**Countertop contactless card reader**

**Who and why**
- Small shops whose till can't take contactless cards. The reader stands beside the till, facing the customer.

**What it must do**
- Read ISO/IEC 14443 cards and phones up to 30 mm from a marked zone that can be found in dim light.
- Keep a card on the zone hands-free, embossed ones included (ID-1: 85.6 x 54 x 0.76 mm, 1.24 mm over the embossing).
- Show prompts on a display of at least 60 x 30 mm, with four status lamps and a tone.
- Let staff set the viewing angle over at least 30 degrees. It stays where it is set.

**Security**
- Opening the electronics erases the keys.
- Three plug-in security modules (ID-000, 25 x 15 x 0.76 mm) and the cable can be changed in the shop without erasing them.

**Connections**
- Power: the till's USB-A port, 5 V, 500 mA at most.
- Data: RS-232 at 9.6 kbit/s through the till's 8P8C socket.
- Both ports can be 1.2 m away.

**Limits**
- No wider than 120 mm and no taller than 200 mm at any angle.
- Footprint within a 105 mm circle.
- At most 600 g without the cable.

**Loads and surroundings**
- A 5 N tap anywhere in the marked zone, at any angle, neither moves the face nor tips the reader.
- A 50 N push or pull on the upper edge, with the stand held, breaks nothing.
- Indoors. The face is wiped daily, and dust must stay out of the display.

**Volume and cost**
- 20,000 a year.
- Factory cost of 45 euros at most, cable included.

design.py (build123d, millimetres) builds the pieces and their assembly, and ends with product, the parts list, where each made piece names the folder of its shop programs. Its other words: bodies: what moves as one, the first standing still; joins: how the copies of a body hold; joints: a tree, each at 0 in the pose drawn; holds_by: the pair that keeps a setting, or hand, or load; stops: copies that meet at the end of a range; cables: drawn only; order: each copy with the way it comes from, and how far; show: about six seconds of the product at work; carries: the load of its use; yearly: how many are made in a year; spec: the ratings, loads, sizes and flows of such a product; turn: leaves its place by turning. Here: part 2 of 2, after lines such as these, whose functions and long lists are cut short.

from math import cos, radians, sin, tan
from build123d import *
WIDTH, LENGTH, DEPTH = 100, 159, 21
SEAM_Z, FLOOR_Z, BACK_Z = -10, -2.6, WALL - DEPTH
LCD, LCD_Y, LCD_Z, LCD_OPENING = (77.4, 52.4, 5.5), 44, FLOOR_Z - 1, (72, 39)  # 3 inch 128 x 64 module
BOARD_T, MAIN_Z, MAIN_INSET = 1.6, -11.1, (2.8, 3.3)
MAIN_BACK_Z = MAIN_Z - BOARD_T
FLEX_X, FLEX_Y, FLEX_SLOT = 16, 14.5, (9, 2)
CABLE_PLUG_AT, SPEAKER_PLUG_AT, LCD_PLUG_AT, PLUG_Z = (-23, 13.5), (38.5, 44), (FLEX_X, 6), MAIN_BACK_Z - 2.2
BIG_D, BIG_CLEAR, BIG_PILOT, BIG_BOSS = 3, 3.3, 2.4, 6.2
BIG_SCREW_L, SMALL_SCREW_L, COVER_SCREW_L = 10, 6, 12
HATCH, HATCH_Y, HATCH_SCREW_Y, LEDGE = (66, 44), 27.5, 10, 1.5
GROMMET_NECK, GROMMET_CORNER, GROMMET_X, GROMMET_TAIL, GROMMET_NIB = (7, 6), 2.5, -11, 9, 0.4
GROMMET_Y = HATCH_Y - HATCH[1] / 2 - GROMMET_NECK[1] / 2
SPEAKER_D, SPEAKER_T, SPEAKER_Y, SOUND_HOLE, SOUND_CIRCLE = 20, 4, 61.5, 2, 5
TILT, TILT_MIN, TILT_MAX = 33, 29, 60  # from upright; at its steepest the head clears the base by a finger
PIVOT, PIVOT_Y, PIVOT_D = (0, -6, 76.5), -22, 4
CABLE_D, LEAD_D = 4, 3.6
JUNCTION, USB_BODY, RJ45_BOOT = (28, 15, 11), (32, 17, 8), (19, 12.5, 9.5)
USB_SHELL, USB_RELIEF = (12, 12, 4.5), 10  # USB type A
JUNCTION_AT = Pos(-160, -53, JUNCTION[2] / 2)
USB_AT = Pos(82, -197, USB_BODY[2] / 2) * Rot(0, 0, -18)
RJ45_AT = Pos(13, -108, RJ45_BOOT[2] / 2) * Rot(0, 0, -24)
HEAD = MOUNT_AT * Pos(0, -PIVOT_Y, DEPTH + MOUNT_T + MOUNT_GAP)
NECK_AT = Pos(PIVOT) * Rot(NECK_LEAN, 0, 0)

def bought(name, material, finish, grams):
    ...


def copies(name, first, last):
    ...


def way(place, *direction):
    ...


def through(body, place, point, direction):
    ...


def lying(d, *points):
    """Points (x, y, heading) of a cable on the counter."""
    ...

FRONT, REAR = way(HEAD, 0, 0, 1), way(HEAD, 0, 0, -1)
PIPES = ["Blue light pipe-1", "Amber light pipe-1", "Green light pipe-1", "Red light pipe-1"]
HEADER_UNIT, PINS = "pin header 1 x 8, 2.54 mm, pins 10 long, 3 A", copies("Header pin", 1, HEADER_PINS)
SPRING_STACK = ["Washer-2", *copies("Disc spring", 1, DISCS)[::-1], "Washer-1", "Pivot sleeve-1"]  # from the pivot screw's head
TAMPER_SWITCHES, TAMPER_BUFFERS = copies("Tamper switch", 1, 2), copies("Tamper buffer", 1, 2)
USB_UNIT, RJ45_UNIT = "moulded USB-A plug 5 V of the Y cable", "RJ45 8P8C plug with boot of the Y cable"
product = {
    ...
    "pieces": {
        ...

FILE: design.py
        "USB tongue": bought(USB_UNIT, "plastic", "white plastic", 0.5),
        "RJ45 boot": bought(RJ45_UNIT, "PVC", "black plastic", 2),
        "RJ45 plug": bought(RJ45_UNIT, "PC", "clear", 1.5),
        "RJ45 contacts": bought(RJ45_UNIT, "phosphor bronze", "gold", 0.3),
        "Board screw": {"bought": "TAPPING 2.2x6"},

        "Hatch screw": {"bought": "TAPPING 2.2x6"},
        "Case screw": {"bought": "TAPPING 3x10"},
        "Mount screw": {"bought": "TAPPING 3x10"},
        "Neck screw": {"bought": "ISO7045 M3x8"},
        "Neck washer": {"bought": "ISO7089 M3"},
        "Cover screw": {**bought("countersunk thread-forming screw for plastics 3 x 12", "steel", "zinc steel", 0.7),
                        "threads": [{"male": True, "d": BIG_D, "pitch": -1.35, "from": [0, 0, -BIG_D / 2], "to": [0, 0, -COVER_SCREW_L]}]},
        "Pivot screw": {"bought": "ISO4762 M4x60"},
        "Washer": {"bought": "ISO7089 M4"},
        "Disc spring": bought("disc spring DIN 2093 A 8 (8 x 4.2 x 0.4, 0.6 free, 210 N)", "spring steel", "blackened steel", 0.11),
        "Pivot sleeve": bought("unthreaded hexagon spacer for M4, 8 across flats, 8 long", "steel", "zinc steel", 2.6),
        "Lock nut": {"bought": "ISO10511 M4"},
    },
    "bodies": {
        "stand": ["Base-1"],
        "head": ["Front frame-1", "Rear shell-1", "Hatch-1", "Display border-1", "Display lens-1", "Display gasket-1", "LCD module-1", "Display pad-1",
                 "Tap panel-1", "Tap border-1", "Tap pad-1", "Light guide-1", *PIPES, "Card holder-1", "Antenna board-1", "Ferrite sheet-1",
                 "Header strip-1", *PINS, "Header socket-1", "Main board-1", "Backup cell-1", *TAMPER_SWITCHES, *TAMPER_BUFFERS, "Speaker-1", "Cable grommet-1",
                 *copies("Board screw", 1, 6), "Hatch screw-1", *copies("Case screw", 1, 4),
                 "Head mount-1", *copies("Mount screw", 1, 4), *SPRING_STACK, "Pivot screw-1", "Lock nut-1"],
    },
    "joins": [  # each glue is an adhesive backing or tape
        ["Display lens-1", "Display border-1", "glue"], ["Display border-1", "Front frame-1", "glue"],
        ["Tap panel-1", "Tap border-1", "glue"], ["Tap pad-1", "Tap panel-1", "glue"], ["Tap border-1", "Front frame-1", "glue"],
        ["Display gasket-1", "Front frame-1", "glue"], ["Display pad-1", "LCD module-1", "glue"],
        ["Ferrite sheet-1", "Main board-1", "glue"], *[[name, "Rear shell-1", "glue"] for name in ("Speaker-1", *TAMPER_BUFFERS)],
        *[[pin, "Antenna board-1", "solder"] for pin in PINS], *[[name, "Main board-1", "solder"] for name in ("Header socket-1", "Backup cell-1", *TAMPER_SWITCHES)],
        ["Card holder-1", "Rear shell-1", "snap"], ["Card holder-1", "Front frame-1", "snap"], ["Cable grommet-1", "Rear shell-1", "snap"],
        ["Bottom cover-1", "Ballast-1", "glue"], ["Bottom cover-1", "Base-1", "glue"],
    ],
    "joints": [{"name": "tilt", "type": "hinge", "on": "stand", "moves": "head", "at": PIVOT, "axis": [-1, 0, 0],
                "range": [TILT_MIN - TILT, TILT_MAX - TILT], "holds_by": ["Head mount-1", "Neck-1"]}],
    "stops": [{"joint": "tilt", "at": limit - TILT, "between": ["Head mount-1", "Neck-1"]} for limit in (TILT_MIN, TILT_MAX)],
    "cables": [
        {"d": 2.5, "finish": "grey plastic", "through": [
            through("head", HEAD, (GROMMET_X, GROMMET_Y, BACK_Z + 1.5), (0, 0, 1)), through("head", HEAD, (GROMMET_X - 6, GROMMET_Y - 2, PLUG_Z), (-1, -0.3, 0)),
            through("head", HEAD, (GROMMET_X - 14, GROMMET_Y + 1, PLUG_Z), (0, 1, 0)), through("head", HEAD, (CABLE_PLUG_AT[0], CABLE_PLUG_AT[1] - 2.5, PLUG_Z), (0, 1, 0))]},
        {"d": 1, "finish": "orange plastic", "through": [
            through("head", HEAD, (FLEX_X, LCD_Y - LCD[1] / 2, LCD_Z - 3), (0, -1, 0)), through("head", HEAD, (FLEX_X, FLEX_Y, MAIN_Z - BOARD_T / 2), (0, 0, -1)),
            through("head", HEAD, (FLEX_X, LCD_PLUG_AT[1] + 4.4, MAIN_BACK_Z - 1.2), (0, -1, 0))]},
        *[{"d": 0.9, "finish": f"{colour} plastic", "through": [  # speaker leads, long enough to plug in while the shell is open
            through("head", HEAD, (-SPEAKER_D / 3, SPEAKER_Y + pole, BACK_Z + 3), (-1, 0, 0)), through("head", HEAD, (-24 + 0.6 * pole, 67, PLUG_Z), (0, 1, 0)),
            through("head", HEAD, (0, 74 - 0.6 * pole, PLUG_Z), (1, 0, 0)), through("head", HEAD, (30 - 0.8 * pole, 60, PLUG_Z), (0.6, -1, 0)),
            through("head", HEAD, (SPEAKER_PLUG_AT[0] - 0.6 * pole, SPEAKER_PLUG_AT[1] + 2.5, PLUG_Z), (0, -1, 0))]} for colour, pole in (("red", 1), ("black", -1))],
        {"d": CABLE_D, "finish": "black plastic", "through": [
            through("head", HEAD, (GROMMET_X, GROMMET_Y, BACK_Z + 1.5), (0, 0, -1)), through("head", HEAD, (GROMMET_X, GROMMET_Y, -DEPTH - 1.5 - GROMMET_TAIL), (0, 0, -1)),
            ["stand", [-70, 75, 35], [-0.6, 0.45, -0.65]], *lying(CABLE_D, (-140, 114, 190), (-187, 86, 213), (-226, 60, 225), (-236, 28, 280), (-214, -12, 312)),
            through("stand", JUNCTION_AT, (-JUNCTION[0] / 2, 2, 0), (1, -0.8, 0))]},
        {"d": LEAD_D, "finish": "black plastic", "through": [
            through("stand", JUNCTION_AT, (JUNCTION[0] / 2, 0, 0), (1, 0, 0)), *lying(LEAD_D, (-75, -60, -20)),
            through("stand", RJ45_AT, (-RJ45_BOOT[0], 0, 0), (1, 0, 0))]},
        {"d": LEAD_D, "finish": "black plastic", "through": [
            through("stand", JUNCTION_AT, (-JUNCTION[0] / 2, -2, 0), (-0.5, -1, 0)), *lying(LEAD_D, (-154, -89, -42), (-116, -121, -35), (-57, -152, -21)),
            through("stand", USB_AT, (-USB_BODY[0] - USB_RELIEF, 0, 0), (1, 0, 0))]},
    ],
    "order": [
        {"put": ["Ballast-1"]},
        {"put": ["Neck-1"], "from": [0, 0, 1], "travel": 20},
        *[{"put": copies(name, 1, 4), "from": [0, 0, 1], "travel": 20} for name in ("Neck washer", "Neck screw")],
        {"put": ["Base-1"], "from": way(NECK_AT, 0, 0, 1), "travel": 90},
        {"put": copies("Cover screw", 1, 4), "from": [0, 0, -1], "travel": 20},
        {"put": ["Bottom cover-1"], "from": [0, 0, -1], "travel": 20},
        {"group": "reader", "steps": [
            {"put": ["Front frame-1"]},
            {"group": "lens", "steps": [{"put": ["Display lens-1"]}, {"put": ["Display border-1"], "from": REAR, "travel": 10}]},
            {"put": ["@lens"], "from": FRONT, "travel": 10},
            {"group": "panel", "steps": [{"put": ["Tap panel-1"]}, {"put": ["Tap border-1", "Tap pad-1"], "from": REAR, "travel": 10}]},
            {"put": ["@panel"], "from": FRONT, "travel": 10},
            {"put": [*PIPES, "Display gasket-1", "Light guide-1"], "from": REAR, "travel": 20},  # from here on the frame lies face down
            {"put": ["LCD module-1"], "from": REAR, "travel": 20},
            {"group": "antenna", "steps": [{"put": ["Antenna board-1"]}, {"put": ["Header strip-1", *PINS], "from": REAR, "travel": 10}]},
            {"put": ["@antenna"], "from": REAR, "travel": 20},
            {"put": [*copies("Board screw", 1, 4), "Display pad-1"], "from": REAR, "travel": 20},
            {"group": "main", "steps": [{"put": ["Main board-1"]}, {"put": ["Header socket-1", "Backup cell-1", *TAMPER_SWITCHES], "from": REAR, "travel": 10},
                                        {"put": ["Ferrite sheet-1"], "from": FRONT, "travel": 10}]},
            {"put": ["@main"], "from": REAR, "travel": 20},  # it plugs on to the antenna board's pins
            {"put": copies("Board screw", 5, 6), "from": REAR, "travel": 20},  # then the loop is trimmed
            {"group": "back", "steps": [{"put": ["Rear shell-1"]}, {"put": ["Speaker-1", *TAMPER_BUFFERS], "from": FRONT, "travel": 20}]},
            {"put": ["@back"], "from": REAR, "travel": 20},  # the speaker is plugged in first
            {"put": copies("Case screw", 1, 4), "from": REAR, "travel": 25},
            {"put": ["Cable grommet-1"], "path": [way(HEAD, 0, 12, 0), way(HEAD, 0, 0, -20)]},  # the cable is plugged in through the hatch opening
            {"put": ["Hatch-1"], "turn": {"at": list((HEAD * Pos(0, HATCH_Y + HATCH[1] / 2, -DEPTH)).position), "axis": [1, 0, 0], "angle": 20}, "path": [way(HEAD, 0, -3, -0.5), way(HEAD, 0, 0, -20)]},
            {"put": ["Hatch screw-1", "Head mount-1"], "from": REAR, "travel": 20},
            {"put": copies("Mount screw", 1, 4), "from": REAR, "travel": 30},
            {"put": ["Card holder-1"], "from": way(HEAD, 0, -1, 0), "travel": 30}]},
        {"put": ["@reader"], "from": FRONT, "travel": 40},
        {"put": ["Lock nut-1"], "from": [-1, 0, 0], "travel": 15},
        {"group": "pivot", "steps": [{"put": ["Pivot screw-1"]}, *[{"put": [name], "from": [-1, 0, 0], "travel": 65} for name in SPRING_STACK]]},
        {"put": ["@pivot"], "from": [1, 0, 0], "travel": 70},
        # These come with the grommet, on their cable
        {"put": ["Y junction-1", "USB plug-1", "USB shell-1", "USB tongue-1", "RJ45 boot-1", "RJ45 plug-1", "RJ45 contacts-1"], "from": [0, 0, 1], "travel": 20},
    ],

    "show": [{"light": True, "seconds": 1}, {"move": {"tilt": TILT_MAX - TILT}, "seconds": 1.5}, {"move": {"tilt": TILT_MIN - TILT}, "seconds": 2}, {"move": {"tilt": 0}, "seconds": 1.5}],
    "carries": [{"on": ["Tap panel-1"], "newtons": 5, "way": REAR}],  # a tap in the middle of the lit zone
    "spec": {"volts": 5, "watts": 2.5, "grams": 560, "loads": [{"joint": "tilt", "newtons": 50}]},  # a hand on the head's top edge against a stop, with the base held
}
